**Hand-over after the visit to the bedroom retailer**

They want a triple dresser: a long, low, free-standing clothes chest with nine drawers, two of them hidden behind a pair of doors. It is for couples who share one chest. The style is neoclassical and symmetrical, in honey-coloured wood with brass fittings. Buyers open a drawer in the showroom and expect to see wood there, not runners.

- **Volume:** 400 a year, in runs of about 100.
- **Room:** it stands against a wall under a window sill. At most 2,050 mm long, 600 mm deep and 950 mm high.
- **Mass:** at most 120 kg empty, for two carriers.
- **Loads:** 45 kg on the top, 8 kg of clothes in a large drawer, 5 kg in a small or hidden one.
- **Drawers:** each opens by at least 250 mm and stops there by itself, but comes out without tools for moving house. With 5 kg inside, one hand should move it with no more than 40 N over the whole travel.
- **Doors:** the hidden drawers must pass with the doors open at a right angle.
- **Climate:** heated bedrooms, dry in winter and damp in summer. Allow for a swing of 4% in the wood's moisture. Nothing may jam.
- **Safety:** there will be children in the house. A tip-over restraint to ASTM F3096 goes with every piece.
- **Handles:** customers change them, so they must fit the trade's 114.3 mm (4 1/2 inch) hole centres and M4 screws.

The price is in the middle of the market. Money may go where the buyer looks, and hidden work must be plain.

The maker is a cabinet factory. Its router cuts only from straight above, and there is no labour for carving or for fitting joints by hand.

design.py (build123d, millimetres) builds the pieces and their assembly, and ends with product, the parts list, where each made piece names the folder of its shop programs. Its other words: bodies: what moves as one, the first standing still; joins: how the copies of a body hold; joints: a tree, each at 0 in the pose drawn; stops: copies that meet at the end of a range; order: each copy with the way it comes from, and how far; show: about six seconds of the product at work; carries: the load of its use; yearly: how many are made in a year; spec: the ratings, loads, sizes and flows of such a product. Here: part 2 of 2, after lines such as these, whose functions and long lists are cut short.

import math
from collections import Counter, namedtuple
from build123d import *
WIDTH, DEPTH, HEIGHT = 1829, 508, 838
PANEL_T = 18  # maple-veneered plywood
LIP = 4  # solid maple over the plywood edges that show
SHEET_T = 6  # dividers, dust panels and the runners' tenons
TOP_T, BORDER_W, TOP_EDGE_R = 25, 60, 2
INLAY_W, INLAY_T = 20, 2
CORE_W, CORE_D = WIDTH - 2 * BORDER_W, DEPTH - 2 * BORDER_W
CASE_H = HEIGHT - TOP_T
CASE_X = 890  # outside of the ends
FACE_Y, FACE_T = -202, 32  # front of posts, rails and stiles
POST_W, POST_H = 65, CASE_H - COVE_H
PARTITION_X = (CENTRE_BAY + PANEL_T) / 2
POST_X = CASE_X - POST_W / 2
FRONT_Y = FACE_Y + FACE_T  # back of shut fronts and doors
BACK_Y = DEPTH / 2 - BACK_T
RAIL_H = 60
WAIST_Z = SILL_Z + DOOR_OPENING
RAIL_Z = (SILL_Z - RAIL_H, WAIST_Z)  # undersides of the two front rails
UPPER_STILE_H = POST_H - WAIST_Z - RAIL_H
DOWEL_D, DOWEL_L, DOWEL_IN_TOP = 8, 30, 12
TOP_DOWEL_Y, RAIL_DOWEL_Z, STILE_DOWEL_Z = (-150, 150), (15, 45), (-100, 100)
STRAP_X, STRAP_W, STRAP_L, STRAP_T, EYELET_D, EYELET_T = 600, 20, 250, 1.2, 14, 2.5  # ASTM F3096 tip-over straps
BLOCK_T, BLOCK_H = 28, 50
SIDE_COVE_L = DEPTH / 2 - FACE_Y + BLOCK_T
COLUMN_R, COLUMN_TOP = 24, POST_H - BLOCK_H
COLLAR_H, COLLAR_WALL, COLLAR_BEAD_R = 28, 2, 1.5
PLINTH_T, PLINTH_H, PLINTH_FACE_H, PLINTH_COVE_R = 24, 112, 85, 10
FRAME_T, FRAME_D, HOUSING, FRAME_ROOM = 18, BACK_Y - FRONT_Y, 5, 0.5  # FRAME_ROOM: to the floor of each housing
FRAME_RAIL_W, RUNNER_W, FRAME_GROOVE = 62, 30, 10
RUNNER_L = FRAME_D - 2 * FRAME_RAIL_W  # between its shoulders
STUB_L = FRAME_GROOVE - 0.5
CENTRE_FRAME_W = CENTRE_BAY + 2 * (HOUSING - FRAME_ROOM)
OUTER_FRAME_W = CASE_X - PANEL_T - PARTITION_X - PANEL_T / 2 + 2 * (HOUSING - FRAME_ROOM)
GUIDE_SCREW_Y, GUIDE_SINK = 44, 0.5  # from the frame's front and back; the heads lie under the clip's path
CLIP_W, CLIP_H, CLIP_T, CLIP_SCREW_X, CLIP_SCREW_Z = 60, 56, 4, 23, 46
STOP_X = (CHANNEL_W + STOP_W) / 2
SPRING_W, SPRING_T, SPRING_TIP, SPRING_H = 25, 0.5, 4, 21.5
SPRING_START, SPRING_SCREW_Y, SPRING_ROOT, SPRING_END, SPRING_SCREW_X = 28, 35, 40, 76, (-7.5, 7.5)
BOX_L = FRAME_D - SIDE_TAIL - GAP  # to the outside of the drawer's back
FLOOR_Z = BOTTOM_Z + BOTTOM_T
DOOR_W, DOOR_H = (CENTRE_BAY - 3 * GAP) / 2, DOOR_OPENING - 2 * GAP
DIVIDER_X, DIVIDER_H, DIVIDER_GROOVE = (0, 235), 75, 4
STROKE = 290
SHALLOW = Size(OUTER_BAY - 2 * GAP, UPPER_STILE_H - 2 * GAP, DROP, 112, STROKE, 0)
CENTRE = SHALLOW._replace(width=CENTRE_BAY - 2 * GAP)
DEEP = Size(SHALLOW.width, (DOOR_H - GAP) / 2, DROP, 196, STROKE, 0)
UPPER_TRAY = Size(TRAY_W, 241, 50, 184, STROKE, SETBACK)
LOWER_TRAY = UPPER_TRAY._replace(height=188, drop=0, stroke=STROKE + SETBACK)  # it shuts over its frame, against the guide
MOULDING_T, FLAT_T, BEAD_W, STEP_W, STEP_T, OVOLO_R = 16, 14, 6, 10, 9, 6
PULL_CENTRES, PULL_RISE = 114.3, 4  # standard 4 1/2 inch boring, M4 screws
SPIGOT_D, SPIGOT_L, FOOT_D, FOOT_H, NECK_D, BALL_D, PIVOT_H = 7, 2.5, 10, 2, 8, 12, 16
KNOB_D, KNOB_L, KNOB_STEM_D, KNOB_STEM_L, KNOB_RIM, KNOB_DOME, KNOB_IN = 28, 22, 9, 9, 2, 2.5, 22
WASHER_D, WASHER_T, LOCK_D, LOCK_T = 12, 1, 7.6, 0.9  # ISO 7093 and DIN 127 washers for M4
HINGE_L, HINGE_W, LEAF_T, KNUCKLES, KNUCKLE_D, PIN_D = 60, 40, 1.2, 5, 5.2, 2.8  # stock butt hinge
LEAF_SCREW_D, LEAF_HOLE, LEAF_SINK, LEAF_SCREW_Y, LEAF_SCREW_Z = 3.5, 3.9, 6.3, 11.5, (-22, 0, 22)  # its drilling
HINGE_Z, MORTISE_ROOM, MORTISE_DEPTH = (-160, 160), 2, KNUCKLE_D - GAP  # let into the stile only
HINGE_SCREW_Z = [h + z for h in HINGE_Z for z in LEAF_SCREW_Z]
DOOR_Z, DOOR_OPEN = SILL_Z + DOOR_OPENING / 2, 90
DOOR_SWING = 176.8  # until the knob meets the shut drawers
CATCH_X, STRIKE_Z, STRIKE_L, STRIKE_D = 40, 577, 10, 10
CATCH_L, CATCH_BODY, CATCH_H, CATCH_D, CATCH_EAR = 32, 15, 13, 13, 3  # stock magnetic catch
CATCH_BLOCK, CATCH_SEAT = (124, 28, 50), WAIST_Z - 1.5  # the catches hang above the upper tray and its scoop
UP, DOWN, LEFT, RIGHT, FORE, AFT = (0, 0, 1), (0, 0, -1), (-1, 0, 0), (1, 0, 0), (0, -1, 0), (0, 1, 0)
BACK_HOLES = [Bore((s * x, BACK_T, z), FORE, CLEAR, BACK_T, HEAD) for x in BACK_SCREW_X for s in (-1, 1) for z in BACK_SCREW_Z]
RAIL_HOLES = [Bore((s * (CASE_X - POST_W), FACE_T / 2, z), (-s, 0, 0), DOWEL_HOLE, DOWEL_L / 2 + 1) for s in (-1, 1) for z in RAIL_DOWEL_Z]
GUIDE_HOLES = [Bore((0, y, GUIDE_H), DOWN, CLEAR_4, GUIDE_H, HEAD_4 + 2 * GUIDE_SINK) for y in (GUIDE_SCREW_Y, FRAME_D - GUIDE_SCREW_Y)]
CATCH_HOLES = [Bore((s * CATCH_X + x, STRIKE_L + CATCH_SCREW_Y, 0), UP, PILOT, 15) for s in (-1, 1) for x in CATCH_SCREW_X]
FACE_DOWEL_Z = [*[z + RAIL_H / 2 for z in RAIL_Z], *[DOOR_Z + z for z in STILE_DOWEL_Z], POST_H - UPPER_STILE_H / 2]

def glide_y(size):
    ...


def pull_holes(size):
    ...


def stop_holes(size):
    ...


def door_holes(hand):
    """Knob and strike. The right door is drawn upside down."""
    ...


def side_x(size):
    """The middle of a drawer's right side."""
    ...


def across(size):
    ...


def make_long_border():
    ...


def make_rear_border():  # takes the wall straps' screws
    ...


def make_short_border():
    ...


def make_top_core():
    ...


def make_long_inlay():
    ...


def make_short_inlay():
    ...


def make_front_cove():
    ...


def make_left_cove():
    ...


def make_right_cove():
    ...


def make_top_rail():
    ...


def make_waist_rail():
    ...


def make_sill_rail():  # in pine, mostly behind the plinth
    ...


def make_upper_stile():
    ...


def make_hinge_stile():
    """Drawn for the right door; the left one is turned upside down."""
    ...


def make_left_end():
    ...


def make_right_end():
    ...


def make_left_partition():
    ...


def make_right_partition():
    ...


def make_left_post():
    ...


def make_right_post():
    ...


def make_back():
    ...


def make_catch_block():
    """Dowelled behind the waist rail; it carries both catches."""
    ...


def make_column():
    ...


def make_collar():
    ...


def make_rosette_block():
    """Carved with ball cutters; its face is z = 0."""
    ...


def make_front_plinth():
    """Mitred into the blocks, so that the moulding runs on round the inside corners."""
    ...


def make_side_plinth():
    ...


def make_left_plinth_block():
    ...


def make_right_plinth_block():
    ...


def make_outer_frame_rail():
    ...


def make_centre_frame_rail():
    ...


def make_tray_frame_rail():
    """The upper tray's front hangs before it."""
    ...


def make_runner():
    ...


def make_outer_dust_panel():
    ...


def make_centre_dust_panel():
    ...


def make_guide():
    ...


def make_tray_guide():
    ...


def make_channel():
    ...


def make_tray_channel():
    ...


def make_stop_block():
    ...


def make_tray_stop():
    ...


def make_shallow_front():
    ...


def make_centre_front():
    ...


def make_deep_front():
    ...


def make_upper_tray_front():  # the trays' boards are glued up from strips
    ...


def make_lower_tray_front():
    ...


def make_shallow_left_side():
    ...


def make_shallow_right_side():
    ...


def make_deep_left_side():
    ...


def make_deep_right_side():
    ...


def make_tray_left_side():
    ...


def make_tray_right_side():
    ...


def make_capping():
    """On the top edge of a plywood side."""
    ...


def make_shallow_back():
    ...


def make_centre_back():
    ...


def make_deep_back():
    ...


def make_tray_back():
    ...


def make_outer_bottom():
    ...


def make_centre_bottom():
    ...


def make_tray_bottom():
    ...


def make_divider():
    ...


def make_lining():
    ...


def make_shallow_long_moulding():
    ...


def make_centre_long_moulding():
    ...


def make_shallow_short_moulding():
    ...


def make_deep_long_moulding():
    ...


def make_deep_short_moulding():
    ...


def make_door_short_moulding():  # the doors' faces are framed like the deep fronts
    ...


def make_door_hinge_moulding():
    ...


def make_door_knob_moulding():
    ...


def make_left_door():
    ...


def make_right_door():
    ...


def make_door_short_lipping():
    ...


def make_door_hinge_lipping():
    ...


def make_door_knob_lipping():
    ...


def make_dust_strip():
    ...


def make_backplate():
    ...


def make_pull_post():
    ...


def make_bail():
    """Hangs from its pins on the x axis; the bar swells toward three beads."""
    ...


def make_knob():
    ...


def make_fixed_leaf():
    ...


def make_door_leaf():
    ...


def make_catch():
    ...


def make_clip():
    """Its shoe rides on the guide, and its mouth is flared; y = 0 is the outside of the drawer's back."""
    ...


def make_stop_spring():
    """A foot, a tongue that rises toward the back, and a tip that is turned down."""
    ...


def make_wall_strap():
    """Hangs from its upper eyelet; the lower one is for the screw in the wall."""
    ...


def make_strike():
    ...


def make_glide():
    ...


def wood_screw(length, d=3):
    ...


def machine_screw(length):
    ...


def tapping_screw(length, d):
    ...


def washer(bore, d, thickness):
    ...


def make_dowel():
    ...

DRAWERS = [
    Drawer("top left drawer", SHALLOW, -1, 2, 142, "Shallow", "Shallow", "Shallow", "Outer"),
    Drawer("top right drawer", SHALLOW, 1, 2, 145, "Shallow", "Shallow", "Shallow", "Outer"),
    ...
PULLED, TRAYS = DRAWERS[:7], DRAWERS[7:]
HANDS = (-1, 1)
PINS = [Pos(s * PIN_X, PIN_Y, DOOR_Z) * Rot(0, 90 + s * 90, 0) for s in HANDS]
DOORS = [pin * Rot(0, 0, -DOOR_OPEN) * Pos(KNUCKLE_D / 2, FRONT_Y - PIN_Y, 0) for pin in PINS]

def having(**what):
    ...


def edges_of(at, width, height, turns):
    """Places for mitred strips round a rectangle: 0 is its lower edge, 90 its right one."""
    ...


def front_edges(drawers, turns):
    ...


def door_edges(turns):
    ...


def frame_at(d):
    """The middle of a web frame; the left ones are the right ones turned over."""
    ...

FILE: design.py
def rail_names(d):
    """A web frame's front and back rail."""
    name = "Outer frame rail" if d.bay else "Centre frame rail"
    return "Tray frame rail" if d.size == UPPER_TRAY else name, name

def frame_rails(name):
    return [frame_at(d) * Rot(a, 0, 0) * Pos(0, -FRAME_D / 2, 0) for d in DRAWERS for a, its in zip((0, 180), rail_names(d)) if its == name]


def sides(name, hand):
    return [d.at * Pos(hand * side_x(d.size), 0, 0) for d in having(sides=name)]


def screwed(at, point, along):
    """The place of a screw whose head lies at a point and whose shank points along a direction."""
    return at * Plane(point, z_dir=-Vector(along)).location


def leaf_places(side):
    """side is -1 for the leaves on the stiles and 1 for those on the doors."""
    return [pin * Rot(0, 0, -DOOR_OPEN * (side > 0)) * Plane((side * KNUCKLE_D / 2, 0, z), (0, side, 0), (-side, 0, 0)).location
            for pin in PINS for z in HINGE_Z]


def leaf_screws(side):
    head = LEAF_T + LEAF_SCREW_D - LEAF_SINK / 2
    return [at * Pos(side * LEAF_SCREW_Y, y, head) for at in leaf_places(side) for y in LEAF_SCREW_Z]


def put(places, part):
    return [place * part for place in places]


if __name__ == "__main__":
    top = Pos(0, 0, CASE_H)
    inlay = Pos(0, 0, HEIGHT - INLAY_T)
    cove = Pos(0, DEPTH / 2 - SIDE_COVE_L / 2, POST_H)
    runners = [frame_at(d) * Pos(s * ((OUTER_FRAME_W if d.bay else CENTRE_FRAME_W) - RUNNER_W) / 2, 0, 0) for d in DRAWERS for s in HANDS]
    dust = Pos(0, -RUNNER_L / 2 - STUB_L, -SHEET_T / 2)
    posts = [d.pull * Pos(s * PULL_CENTRES / 2, 0, 0) * Rot(0, 0, 90 - s * 90) for d in PULLED for s in HANDS]
    catch_block = Pos(0, FRONT_Y, CATCH_SEAT)
    pull_seats = [screwed(d.at, b.at, FORE) for d in PULLED for b in pull_holes(d.size)]
    knob_seats = [screwed(at, door_holes(s)[0].at, FORE) for s, at in zip(HANDS, DOORS)]
    springs = [d.frame * Pos(STOP_X, 0, 0) for d in DRAWERS]
    straps = [Pos(s * STRAP_X, DEPTH / 2, HEIGHT - TOP_T / 2) * Rot(90, 180, 0) for s in HANDS]
    uprights = [s * x for x in (CASE_X - PANEL_T / 2, PARTITION_X) for s in HANDS]
    assembly = Compound(children=[
        Pos(-PARTITION_X, 0, 0) * make_left_partition(),  # Left partition-1
        Pos(PARTITION_X, 0, 0) * make_right_partition(),  # Right partition-1
        Pos(uprights[0], 0, 0) * make_left_end(),  # Left end-1
        Pos(uprights[1], 0, 0) * make_right_end(),  # Right end-1
        Pos(-POST_X, FACE_Y, 0) * make_left_post(),  # Left post-1
        Pos(POST_X, FACE_Y, 0) * make_right_post(),  # Right post-1
        Pos(0, FACE_Y, RAIL_Z[0]) * make_sill_rail(),  # Sill rail-1
        Pos(0, FACE_Y, RAIL_Z[1]) * make_waist_rail(),  # Waist rail-1
        Pos(0, FACE_Y - BLOCK_T, POST_H) * make_top_rail(),  # Top rail-1
        *put([Pos(s * PARTITION_X, 0, DOOR_Z) * Rot(0, 90 - s * 90, 0) for s in HANDS], make_hinge_stile()),  # Hinge stile
        *put([Pos(s * PARTITION_X, 0, POST_H - UPPER_STILE_H / 2) for s in HANDS], make_upper_stile()),  # Upper stile
        Pos(0, BACK_Y, 0) * make_back(),  # Back-1
        top * make_top_core(),  # Top core-1
        *put(edges_of(top, WIDTH, DEPTH, [0]), make_long_border()),  # Long border
        *put(edges_of(top, WIDTH, DEPTH, [180]), make_rear_border()),  # Rear border
        *put(edges_of(top, WIDTH, DEPTH, (270, 90)), make_short_border()),  # Short border
        *put(edges_of(inlay, CORE_W, CORE_D, (0, 180)), make_long_inlay()),  # Long inlay
        *put(edges_of(inlay, CORE_W, CORE_D, (270, 90)), make_short_inlay()),  # Short inlay
        *put(edges_of(cove, 2 * CASE_X, SIDE_COVE_L, [0]), make_front_cove()),  # Front cove
        *put(edges_of(cove, 2 * CASE_X, SIDE_COVE_L, [270]), make_left_cove()),  # Left cove
        *put(edges_of(cove, 2 * CASE_X, SIDE_COVE_L, [90]), make_right_cove()),  # Right cove
        *put([Pos(s * POST_X, FACE_Y, PLINTH_H) for s in HANDS], make_column()),  # Column
        *put([Pos(s * POST_X, FACE_Y, COLUMN_TOP - COLLAR_H) for s in HANDS], make_collar()),  # Collar
        *put([Pos(s * POST_X, FACE_Y - BLOCK_T, POST_H - BLOCK_H / 2) * Rot(90, 0, 0) for s in HANDS], make_rosette_block()),  # Rosette block
        Pos(-POST_X, FACE_Y - BLOCK_T, 0) * make_left_plinth_block(),  # Left plinth block-1
        Pos(POST_X, FACE_Y - BLOCK_T, 0) * make_right_plinth_block(),  # Right plinth block-1
        Pos(0, FACE_Y, 0) * make_front_plinth(),  # Front plinth-1
        *put([Pos(s * CASE_X, (FACE_Y + DEPTH / 2) / 2, 0) * Rot(0, 0, s * 90) for s in HANDS], make_side_plinth()),  # Side plinth
        *put(frame_rails("Outer frame rail"), make_outer_frame_rail()),  # Outer frame rail
        *put(frame_rails("Centre frame rail"), make_centre_frame_rail()),  # Centre frame rail
        *put(frame_rails("Tray frame rail"), make_tray_frame_rail()),  # Tray frame rail
        *put(runners, make_runner()),  # Runner
        *put([frame_at(d) * dust for d in having(level=0, size=DEEP)], make_outer_dust_panel()),  # Outer dust panel
        *put([frame_at(d) * dust for d in having(level=0, bay=0)], make_centre_dust_panel()),  # Centre dust panel
        *put([d.frame for d in PULLED], make_guide()),  # Guide
        *put([d.frame for d in TRAYS], make_tray_guide()),  # Tray guide
        *put([d.frame * Pos(s * side_x(d.size), glide_y(d.size), 0) for d in DRAWERS for s in HANDS], make_glide()),  # Glide
        *put(springs, make_stop_spring()),  # Stop spring
        *put([d.at for d in having(front="Shallow")], make_shallow_front()),  # Shallow front
        *put([d.at for d in having(front="Centre")], make_centre_front()),  # Centre front
        *put([d.at for d in having(front="Deep")], make_deep_front()),  # Deep front
        *put([d.at for d in having(front="Upper tray")], make_upper_tray_front()),  # Upper tray front

        *put([d.at for d in having(front="Lower tray")], make_lower_tray_front()),  # Lower tray front
        *put(sides("Shallow", -1), make_shallow_left_side()),  # Shallow left side
        *put(sides("Shallow", 1), make_shallow_right_side()),  # Shallow right side
        *put(sides("Deep", -1), make_deep_left_side()),  # Deep left side
        *put(sides("Deep", 1), make_deep_right_side()),  # Deep right side
        *put(sides("Tray", -1), make_tray_left_side()),  # Tray left side
        *put(sides("Tray", 1), make_tray_right_side()),  # Tray right side
        *put([d.at * Pos(s * side_x(d.size), 0, d.size.side) for d in PULLED for s in HANDS], make_capping()),  # Capping
        *put([d.at for d in having(back="Shallow")], make_shallow_back()),  # Shallow back
        *put([d.at for d in having(back="Centre")], make_centre_back()),  # Centre back
        *put([d.at for d in having(back="Deep")], make_deep_back()),  # Deep back
        *put([d.at for d in TRAYS], make_tray_back()),  # Tray back
        *put([d.at for d in having(bottom="Outer")], make_outer_bottom()),  # Outer bottom
        *put([d.at for d in having(bottom="Centre")], make_centre_bottom()),  # Centre bottom
        *put([d.at for d in having(bottom="Tray")], make_tray_bottom()),  # Tray bottom
        *put([d.at * Pos(x, -DIVIDER_GROOVE, FLOOR_Z) for d in having(size=CENTRE) for x in DIVIDER_X], make_divider()),  # Divider
        *put([d.at * Pos(0, 0.5, FLOOR_Z) for d in having(size=SHALLOW)], make_lining()),  # Lining
        *put([d.at for d in PULLED], make_channel()),  # Channel
        *put([d.at for d in TRAYS], make_tray_channel()),  # Tray channel
        *put([d.rear for d in DRAWERS], make_clip()),  # Clip
        *put([d.rear * Pos(0, -BOX_L, 0) for d in DRAWERS if d.size != LOWER_TRAY], make_stop_block()),  # Stop block
        *put([d.at for d in having(size=LOWER_TRAY)], make_tray_stop()),  # Tray stop
        *put(front_edges(having(size=SHALLOW), (0, 180)), make_shallow_long_moulding()),  # Shallow long moulding
        *put(front_edges(having(size=CENTRE), (0, 180)), make_centre_long_moulding()),  # Centre long moulding
        *put(front_edges(having(level=2), (270, 90)), make_shallow_short_moulding()),  # Shallow short moulding
        *put(front_edges(having(size=DEEP), (0, 180)), make_deep_long_moulding()),  # Deep long moulding
        *put(front_edges(having(size=DEEP), (270, 90)), make_deep_short_moulding()),  # Deep short moulding
        *put(posts, make_backplate()),  # Backplate
        *put(posts, make_pull_post()),  # Pull post
        *put([d.pull * Pos(0, 0, PIVOT_H) * Rot(-90, 0, 0) for d in PULLED], make_bail()),  # Bail
        DOORS[0] * make_left_door(),  # Left door-1
        DOORS[1] * make_right_door(),  # Right door-1
        *put([at * Pos(0, 0, z) for at in DOORS for z in across(DOOR_H - LIP)], make_door_short_lipping()),  # Door short lipping
        *put(DOORS, make_door_hinge_lipping()),  # Door hinge lipping
        *put([at * Pos(DOOR_W, 0, 0) for at in DOORS], make_door_knob_lipping()),  # Door knob lipping
        *put(door_edges((0, 180)), make_door_short_moulding()),  # Door short moulding
        *put(door_edges([270]), make_door_hinge_moulding()),  # Door hinge moulding
        *put(door_edges([90]), make_door_knob_moulding()),  # Door knob moulding
        DOORS[0] * Pos(DOOR_W, 0, 0) * make_dust_strip(),  # Dust strip-1
        *put([screwed(at, (DOOR_W - KNOB_IN, -PANEL_T - FLAT_T, 0), AFT) for at in DOORS], make_knob()),  # Knob
        *put([screwed(at, door_holes(s)[1].at, FORE) for s, at in zip(HANDS, DOORS)], make_strike()),  # Strike
        catch_block * make_catch_block(),  # Catch block-1
        *put([catch_block * Pos(s * CATCH_X, STRIKE_L, 0) for s in HANDS], make_catch()),  # Catch
        *put(leaf_places(-1), make_fixed_leaf()),  # Fixed leaf
        *put(leaf_places(1), make_door_leaf()),  # Door leaf
        *put(leaf_screws(-1), wood_screw(12, LEAF_SCREW_D)),  # Fixed leaf screw
        *put(leaf_screws(1), wood_screw(16, LEAF_SCREW_D)),  # Door leaf screw
        *put([screwed(catch_block * Pos(0, 0, -CATCH_EAR), b.at, UP) for b in CATCH_HOLES], tapping_screw(16, 2.9)),  # Catch screw
        *put([d.frame * Pos(b.at) * Pos(0, 0, -GUIDE_SINK) for d in DRAWERS for b in GUIDE_HOLES], wood_screw(30, 4)),  # Guide screw
        *put([at * Pos(x, SPRING_SCREW_Y, SPRING_T) for at in springs for x in SPRING_SCREW_X], tapping_screw(16, 2.9)),  # Spring screw
        *put([screwed(d.rear, (s * CLIP_SCREW_X, CLIP_T, CLIP_SCREW_Z), FORE) for d in DRAWERS for s in HANDS], tapping_screw(13, 3.5)),  # Clip screw
        *put([screwed(d.at, stop_holes(d.size)[0].at, UP) for d in DRAWERS], wood_screw(25)),  # Stop screw
        *put(pull_seats + knob_seats, washer(4.3, WASHER_D, WASHER_T)),  # Washer
        *put([at * Pos(0, 0, WASHER_T) for at in knob_seats], washer(4.1, LOCK_D, LOCK_T)),  # Lock washer
        *put([at * Pos(0, 0, WASHER_T) for at in pull_seats], machine_screw(25)),  # Pull screw
        *put([at * Pos(0, 0, WASHER_T + LOCK_T) for at in knob_seats], machine_screw(40)),  # Knob screw
        *put([screwed(Pos(0, FACE_Y, z), b.at, b.along) for z in RAIL_Z for b in RAIL_HOLES], make_dowel()),  # Rail dowel
        *put([Pos(x, y, CASE_H + DOWEL_IN_TOP - DOWEL_L / 2) for x in uprights for y in TOP_DOWEL_Y], make_dowel()),  # Top dowel
        *put([Pos(s * PARTITION_X, FRONT_Y, z) * Rot(90, 0, 0) for s in HANDS for z in FACE_DOWEL_Z], make_dowel()),  # Partition dowel
        *put([Pos(s * CATCH_X, FRONT_Y, WAIST_Z + RAIL_H / 2) * Rot(90, 0, 0) for s in HANDS], make_dowel()),  # Catch dowel
        *put([screwed(Pos(0, BACK_Y, 0), b.at, FORE) for b in BACK_HOLES], wood_screw(25)),  # Back screw
        *put(straps, make_wall_strap()),  # Wall strap
        *put([at * Pos(0, 0, EYELET_T) for at in straps], wood_screw(40, 4)),  # Strap screw
    ])


# ---- The product: pieces, joins, motion and order of assembly

HONEY = "#c9822f varnish"  # stained and lacquered after case, drawers and doors are glued up, not piece by piece
STOCK = {
    ("maple", HONEY): """Long border, Rear border, Short border, Front cove, Left cove, Right cove, Waist rail, Left post, Right post, Hinge stile,
        Upper stile, Rosette block, Left plinth block, Right plinth block, Front plinth, Side plinth, Shallow long moulding, Centre long moulding,
        Shallow short moulding, Deep long moulding, Deep short moulding, Door short moulding, Door hinge moulding, Door knob moulding,
        Door short lipping, Door hinge lipping, Door knob lipping, Dust strip, Capping, Divider, Upper tray front, Lower tray front,
        Tray left side, Tray right side, Tray back""",
    ("plywood", HONEY): """Top core, Left end, Right end, Left partition, Right partition, Shallow front, Centre front, Deep front, Left door,
        Right door, Shallow left side, Shallow right side, Deep left side, Deep right side, Shallow back, Centre back, Deep back,
        Outer bottom, Centre bottom, Tray bottom""",
    ("plywood", "plywood"): "Back, Outer dust panel, Centre dust panel",
    ("walnut", "walnut"): "Long inlay, Short inlay",
    ("mahogany", "mahogany"): "Column",
    ("pine", HONEY): "Sill rail, Catch block",
    ("pine", "pine"): "Top rail, Runner",
    ("beech", "beech"): "Outer frame rail, Centre frame rail, Tray frame rail, Guide, Tray guide, Channel, Tray channel, Stop block, Tray stop",
    ("brass C360", "brass"): "Backplate, Pull post, Knob",
    ("brass CC754S", "brass"): "Collar",
    ("zinc", "brass"): "Bail",  # die-cast and brass-plated
    ("felt", "#14201c felt"): "Lining",
}
pieces = {name.strip(): {"folder": name.strip().lower().replace(" ", "_"), "material": material, "finish": finish}
          for (material, finish), names in STOCK.items() for name in names.split(",")}
HINGE = {"bought": "butt hinge 60 x 40 x 1.2, steel, 3 screws a leaf, 10 kg a pair", "material": "mild steel", "finish": "brass"}
DOWEL = {"bought": "wood dowel 8 x 30, beech, plain", "material": "beech", "finish": "beech", "grams": 1}
pieces |= {
    "Fixed leaf": {**HINGE, "grams": 16.9}, "Door leaf": {**HINGE, "grams": 12.6},
    "Rail dowel": DOWEL, "Top dowel": DOWEL, "Partition dowel": DOWEL, "Catch dowel": DOWEL,
    "Catch": {"bought": "magnetic catch 32 x 13, slotted, for a stud strike, 2 kg", "material": "abs", "finish": "#5a4030 plastic", "grams": 8},
    "Strike": {"bought": "stud strike 10 x 10 with wood thread, for a magnetic catch", "material": "mild steel", "finish": "zinc steel", "grams": 3.5,
               "threads": [{"male": True, "d": 3, "pitch": -1.35, "from": [0, 0, 0], "to": [0, 0, -12]}]},
    "Clip": {"bought": "rear drawer guide for a 25 x 16 T rail, acetal", "material": "acetal (POM)", "finish": "#5a4030 plastic", "grams": 30},
    "Glide": {"bought": "drawer stem glide, nylon, head 16 x 2, ribbed stem 9 long for a 5 mm hole", "material": "PA6",
              "finish": "white plastic", "grams": 0.7},
    "Stop spring": {"bought": "drawer stop spring 25 x 0.5, spring steel, zinc flake", "material": "spring steel", "finish": "zinc steel",
                    "grams": 5.5, "flexible": True},
    "Wall strap": {"bought": "furniture tip-over strap ASTM F3096, nylon webbing 20 x 250, steel eyelets, with wall screw and plug",
                   "material": "PA6", "finish": "black plastic", "grams": 9},
    "Washer": {"bought": "large or penny washer ISO7093 M4, 12 x 1, zinc steel", "material": "mild steel", "finish": "zinc steel", "grams": 0.77},
    "Lock washer": {"bought": "spring lock washer M4, DIN 127 B, 4.1 x 7.6 x 0.9", "material": "spring steel", "finish": "zinc steel", "grams": 0.19},
    "Fixed leaf screw": {"bought": "WOOD 3.5x12"}, "Door leaf screw": {"bought": "WOOD 3.5x16"}, "Catch screw": {"bought": "TAPPING 2.9x16"},
    "Guide screw": {"bought": "WOOD 4x30"}, "Spring screw": {"bought": "TAPPING 2.9x16"}, "Clip screw": {"bought": "TAPPING 3.5x13"},
    "Stop screw": {"bought": "WOOD 3x25"}, "Back screw": {"bought": "WOOD 3x25"}, "Strap screw": {"bought": "WOOD 4x40"},
    "Pull screw": {"bought": "ISO7045 M4x25"}, "Knob screw": {"bought": "ISO7045 M4x40"},
}

used, bodies, joins, joints, stops = Counter(), {"case": []}, [], [], []


def take(piece, count=1):
    """The names of a piece's next copies."""
    used[piece] += count
    return [f"{piece}-{n + 1}" for n in range(used[piece] - count, used[piece])]


def glue(copies, *others):
    joins.extend([a, b, "glue"] for a in copies for group in others for b in group)


def step(copies, way=None, travel=30):
    return {"put": copies, "from": list(way), "travel": travel} if way else {"put": copies}


def group(name, steps, way, travel):
    return [{"group": name, "steps": steps}, step(["@" + name], way, travel)]


partitions, rails, top_rail = take("Left partition") + take("Right partition"), take("Sill rail") + take("Waist rail"), take("Top rail")
ends, corner_posts = take("Left end") + take("Right end"), take("Left post") + take("Right post")
frame_order, drawer_order, beads = {-1: [], 0: [], 1: []}, [], {}
for d in DRAWERS:
    frame, guide_bar = [take(name)[0] for name in rail_names(d)], take("Guide" if d in PULLED else "Tray guide")
    filling, spring = take("Runner", 2) + take("Outer dust panel" if d.bay else "Centre dust panel", int(d.level == 0)), take("Stop spring")
    glides = take("Glide", 2)
    joins += [[glide, frame[0], "press"] for glide in glides]
    frame_order[d.bay] += group(f"frame of {d.name}", [
        step(frame[:1]), step(filling, AFT), step(frame[1:], AFT), step(guide_bar + spring + glides, UP),
        step(take("Guide screw", 2) + take("Spring screw", 2), UP)], LEFT if d.bay < 0 else RIGHT, 30)
    glue(frame, filling, guide_bar, [ends[d.bay > 0], partitions[d.bay > 0]] if d.bay else partitions)

    face, walls = take(f"{d.front} front"), take(f"{d.sides} left side") + take(f"{d.sides} right side")
    rear, floor, track = take(f"{d.back} back"), take(f"{d.bottom} bottom"), take("Channel" if d in PULLED else "Tray channel")
    clip, clip_screws = take("Clip"), take("Clip screw", 2)
    stop, screw = take("Tray stop" if d.size == LOWER_TRAY else "Stop block"), take("Stop screw")
    caps, dividers, lining = take("Capping", 2 * (d in PULLED)), take("Divider", 2 * (d.size == CENTRE)), take("Lining", int(d.size == SHALLOW))
    bodies[d.name] = face + walls + rear + floor + track + clip + clip_screws + stop + screw + caps + dividers + lining
    glue(walls + floor + dividers, face, rear)
    glue(floor, walls, track, stop, lining)
    for wall, cap in zip(walls, caps):
        glue([wall], [cap])
    joints.append({"name": d.name, "type": "slide", "on": "case", "moves": d.name, "at": d.at.position, "axis": FORE,
                   "range": [-d.out, d.size.stroke - d.out]})
    stops += [{"joint": d.name, "at": -d.out, "between": face + (frame[:1] if d.size.drop else guide_bar)},
              {"joint": d.name, "at": d.size.stroke - d.out, "between": stop + spring}]
    steps = [step(face), step(walls, DOWN, d.size.side + d.size.drop)]
    if d in PULLED:
        long, short = take(f"{d.front} long moulding", 2), take(f"{d.sides} short moulding", 2)
        plates, eyes, bail, washers, bolts = take("Backplate", 2), take("Pull post", 2), take("Bail"), take("Washer", 2), take("Pull screw", 2)
        name = d.name.replace("drawer", "bail")
        bodies[d.name] += long + short + plates + eyes + washers + bolts
        bodies[name], beads[d] = bail, long
        glue(face, long, short)
        joints.append({"name": name, "type": "hinge", "on": d.name, "moves": name, "at": (d.pull * Pos(0, 0, PIVOT_H)).position, "axis": LEFT,
                       "slack": True, "holds_by": "hand"})
        steps += [step(long, FORE, 40), step(short, FORE, 40), step(plates, FORE),
                  *group(name, [step(bail), step(eyes[:1], LEFT), step(eyes[1:], RIGHT)], FORE, 30), step(washers, AFT), step(bolts, AFT)]
    steps += [step(floor, AFT, FRAME_D + 10), step(dividers, AFT, FRAME_D + 10), step(rear, UP, d.size.side), step(caps, UP),
              step(track, DOWN, 80), step(stop, DOWN, 80), step(screw, DOWN, 80), step(clip, AFT), step(clip_screws, AFT),
              step(lining, UP, d.size.side)]
    drawer_order = group(d.name, [s for s in steps if s.get("put", True)], FORE, DEPTH) + drawer_order  # from the bottom up

# The frames go sideways into their housings, and the case closes on them from the middle outward
rail_dowels, top_dowels, face_dowels = take("Rail dowel", 8), take("Top dowel", 8), [take("Partition dowel", len(FACE_DOWEL_Z)) for _ in HANDS]
hinge_stiles, upper_stiles, block, block_dowels = take("Hinge stile", 2), take("Upper stile", 2), take("Catch block"), take("Catch dowel", 2)
order = [step(partitions[:1]), *frame_order[0], step(partitions[1:], RIGHT), *frame_order[-1], *frame_order[1],
         step(face_dowels[0] + face_dowels[1], FORE), step(rails[:1], FORE, 40),
         *group("waist", [step(rails[1:]), step(block_dowels, AFT), step(block, AFT)], FORE, 60), step(hinge_stiles + upper_stiles, FORE, 60)]
glue(rails, partitions)
glue(top_rail, corner_posts, upper_stiles)
glue(rails[1:] + block, block_dowels)
glue(rails[1:], block)
for n, way in enumerate((LEFT, RIGHT)):
    dowels = [rail_dowels[4 * r + 2 * n:][:2] for r in (0, 1)]
    order += [step(dowels[0] + dowels[1], way), *group(f"end {n + 1}", [step([ends[n]]), step([corner_posts[n]], FORE)], way, 80)]
    glue([corner_posts[n]], [ends[n]], *dowels)
    glue(rails[:1], dowels[0])
    glue(rails[1:], dowels[1])
    glue([partitions[n]], [hinge_stiles[n], upper_stiles[n]], face_dowels[n])
    for member, dowel in zip([*rails, hinge_stiles[n], hinge_stiles[n], upper_stiles[n]], face_dowels[n]):
        glue([member], [dowel])

core, long_borders, short_borders = take("Top core"), take("Long border") + take("Rear border"), take("Short border", 2)
inlays, coves = [take("Long inlay", 2), take("Short inlay", 2)], take("Front cove") + take("Left cove") + take("Right cove")
glue(core, long_borders, short_borders, *inlays, top_dowels[4:])
glue(long_borders, short_borders)
glue(top_rail, long_borders[:1], coves[:1])
for n, upright in enumerate(ends + partitions):
    glue([upright] + short_borders[n:n + 1], top_dowels[2 * n:][:2])
columns, collars, rosettes, plinths, catches = (take(p, 2) for p in ("Column", "Collar", "Rosette block", "Side plinth", "Catch"))
front_plinth, blocks = take("Front plinth"), take("Left plinth block") + take("Right plinth block")
glue(front_plinth, rails[:1])  # its mitres stay dry, for the blocks' grain stands upright
for n in (0, 1):
    glue([corner_posts[n]], [columns[n], rosettes[n], blocks[n]])
    glue([ends[n]], [plinths[n], coves[n + 1]])
    glue([collars[n]], [columns[n]])
order += [
    step(top_rail, UP), step(top_dowels, UP),
    *group("top", [step(core), step(long_borders[:1], FORE), step(long_borders[1:], AFT), step(short_borders[:1], LEFT),
                   step(short_borders[1:], RIGHT), step(inlays[0], UP), step(inlays[1], UP)], UP, 30),
    step(coves[:1], FORE), step(coves[1:2], LEFT), step(coves[2:], RIGHT), step(front_plinth, FORE, 60), step(blocks + rosettes, FORE, 60),
    step(columns, FORE, 60), step(collars, FORE, 60), step(plinths[:1], LEFT), step(plinths[1:], RIGHT),
    step(catches, DOWN), step(take("Catch screw", 4), DOWN)]

for n, (name, outward, inward) in enumerate((("left door", LEFT, RIGHT), ("right door", RIGHT, LEFT))):
    slab, short, long = take(name.capitalize()), take("Door short moulding", 2), take("Door hinge moulding") + take("Door knob moulding")
    caps, edges = take("Door short lipping", 2), take("Door hinge lipping") + take("Door knob lipping")
    lap, knob, strike = take("Dust strip", 1 - n), take("Knob"), take("Strike")
    seat, lock, bolt = take("Washer"), take("Lock washer"), take("Knob screw")
    fixed, leaves, screws = take("Fixed leaf", 2), take("Door leaf", 2), take("Door leaf screw", len(HINGE_SCREW_Z))
    bodies[name] = slab + caps + edges + short + long + lap + knob + seat + lock + bolt + strike + leaves + screws
    glue(slab, caps, edges, short, long, lap)
    glue(edges[1:], lap)
    # the trays must be shut for the door to shut; the drawers beside it, only for it to pass a right angle
    shut = {d.name: -d.out for d in DRAWERS if d.level < 2 and d.bay != -HANDS[n]} | ({"left door": -DOOR_OPEN} if n else {})
    joints.append({"name": name, "type": "hinge", "on": "case", "moves": name, "at": PINS[n].position, "axis": (DOWN, UP)[n],
                   "range": [-DOOR_OPEN, DOOR_SWING - DOOR_OPEN], "after": shut})
    stops += [{"joint": name, "at": -DOOR_OPEN, "between": strike + [catches[n]]},  # the magnet also holds it there
              {"joint": name, "at": DOOR_SWING - DOOR_OPEN, "between": knob + beads[having(bay=HANDS[n], level=1)[0]][:1]}]
    order += [*group(name, [step(slab), step(caps, outward), step(edges, outward), step(short, outward), step(long, outward),
                            step(knob, outward), step(lap + seat + strike, inward),
                            step(lock, inward), step(bolt, inward, 50), step(fixed + leaves, AFT), step(screws, AFT)], FORE, 60),
              step(take("Fixed leaf screw", len(HINGE_SCREW_Z)), inward)]
order += [step(take("Back"), AFT), step(take("Back screw", len(BACK_HOLES)), AFT), step(take("Wall strap", 2), AFT),
          step(take("Strap screw", 2), AFT, 50), *drawer_order]

product = {
    "name": "Triple dresser", "yearly": 400, "pieces": pieces, "bodies": bodies, "joins": joins, "joints": joints, "stops": stops, "order": order,
    "show": [
        {"move": {d.name: -d.out for d in DRAWERS}, "seconds": 1.5},
        {"move": {"left door": -DOOR_OPEN}, "seconds": 0.6},
        {"move": {"right door": -DOOR_OPEN}, "seconds": 0.6},
        {"move": {"middle left bail": 80}, "seconds": 0.5},
        {"move": {"middle left drawer": STROKE - DRAWERS[3].out}, "seconds": 1},
        {"move": {"middle left bail": 0, "right door": 0}, "seconds": 0.6},
        {"move": {"left door": 0}, "seconds": 0.6},
        {"move": {d.name: 0 for d in DRAWERS}, "seconds": 1.5},
    ],
    "carries": [{"on": ["Top core-1"], "newtons": 500}, {"on": ["Outer bottom-3"], "newtons": 100}],
    "spec": {"size": [WIDTH, None, HEIGHT], "grams": 100000,
             "loads": [{"joint": "middle left drawer", "newtons": 200}, {"on": "Deep front-3", "newtons": 200, "way": DOWN},
                       {"on": "Left door-1", "newtons": 100, "way": DOWN}]},
}
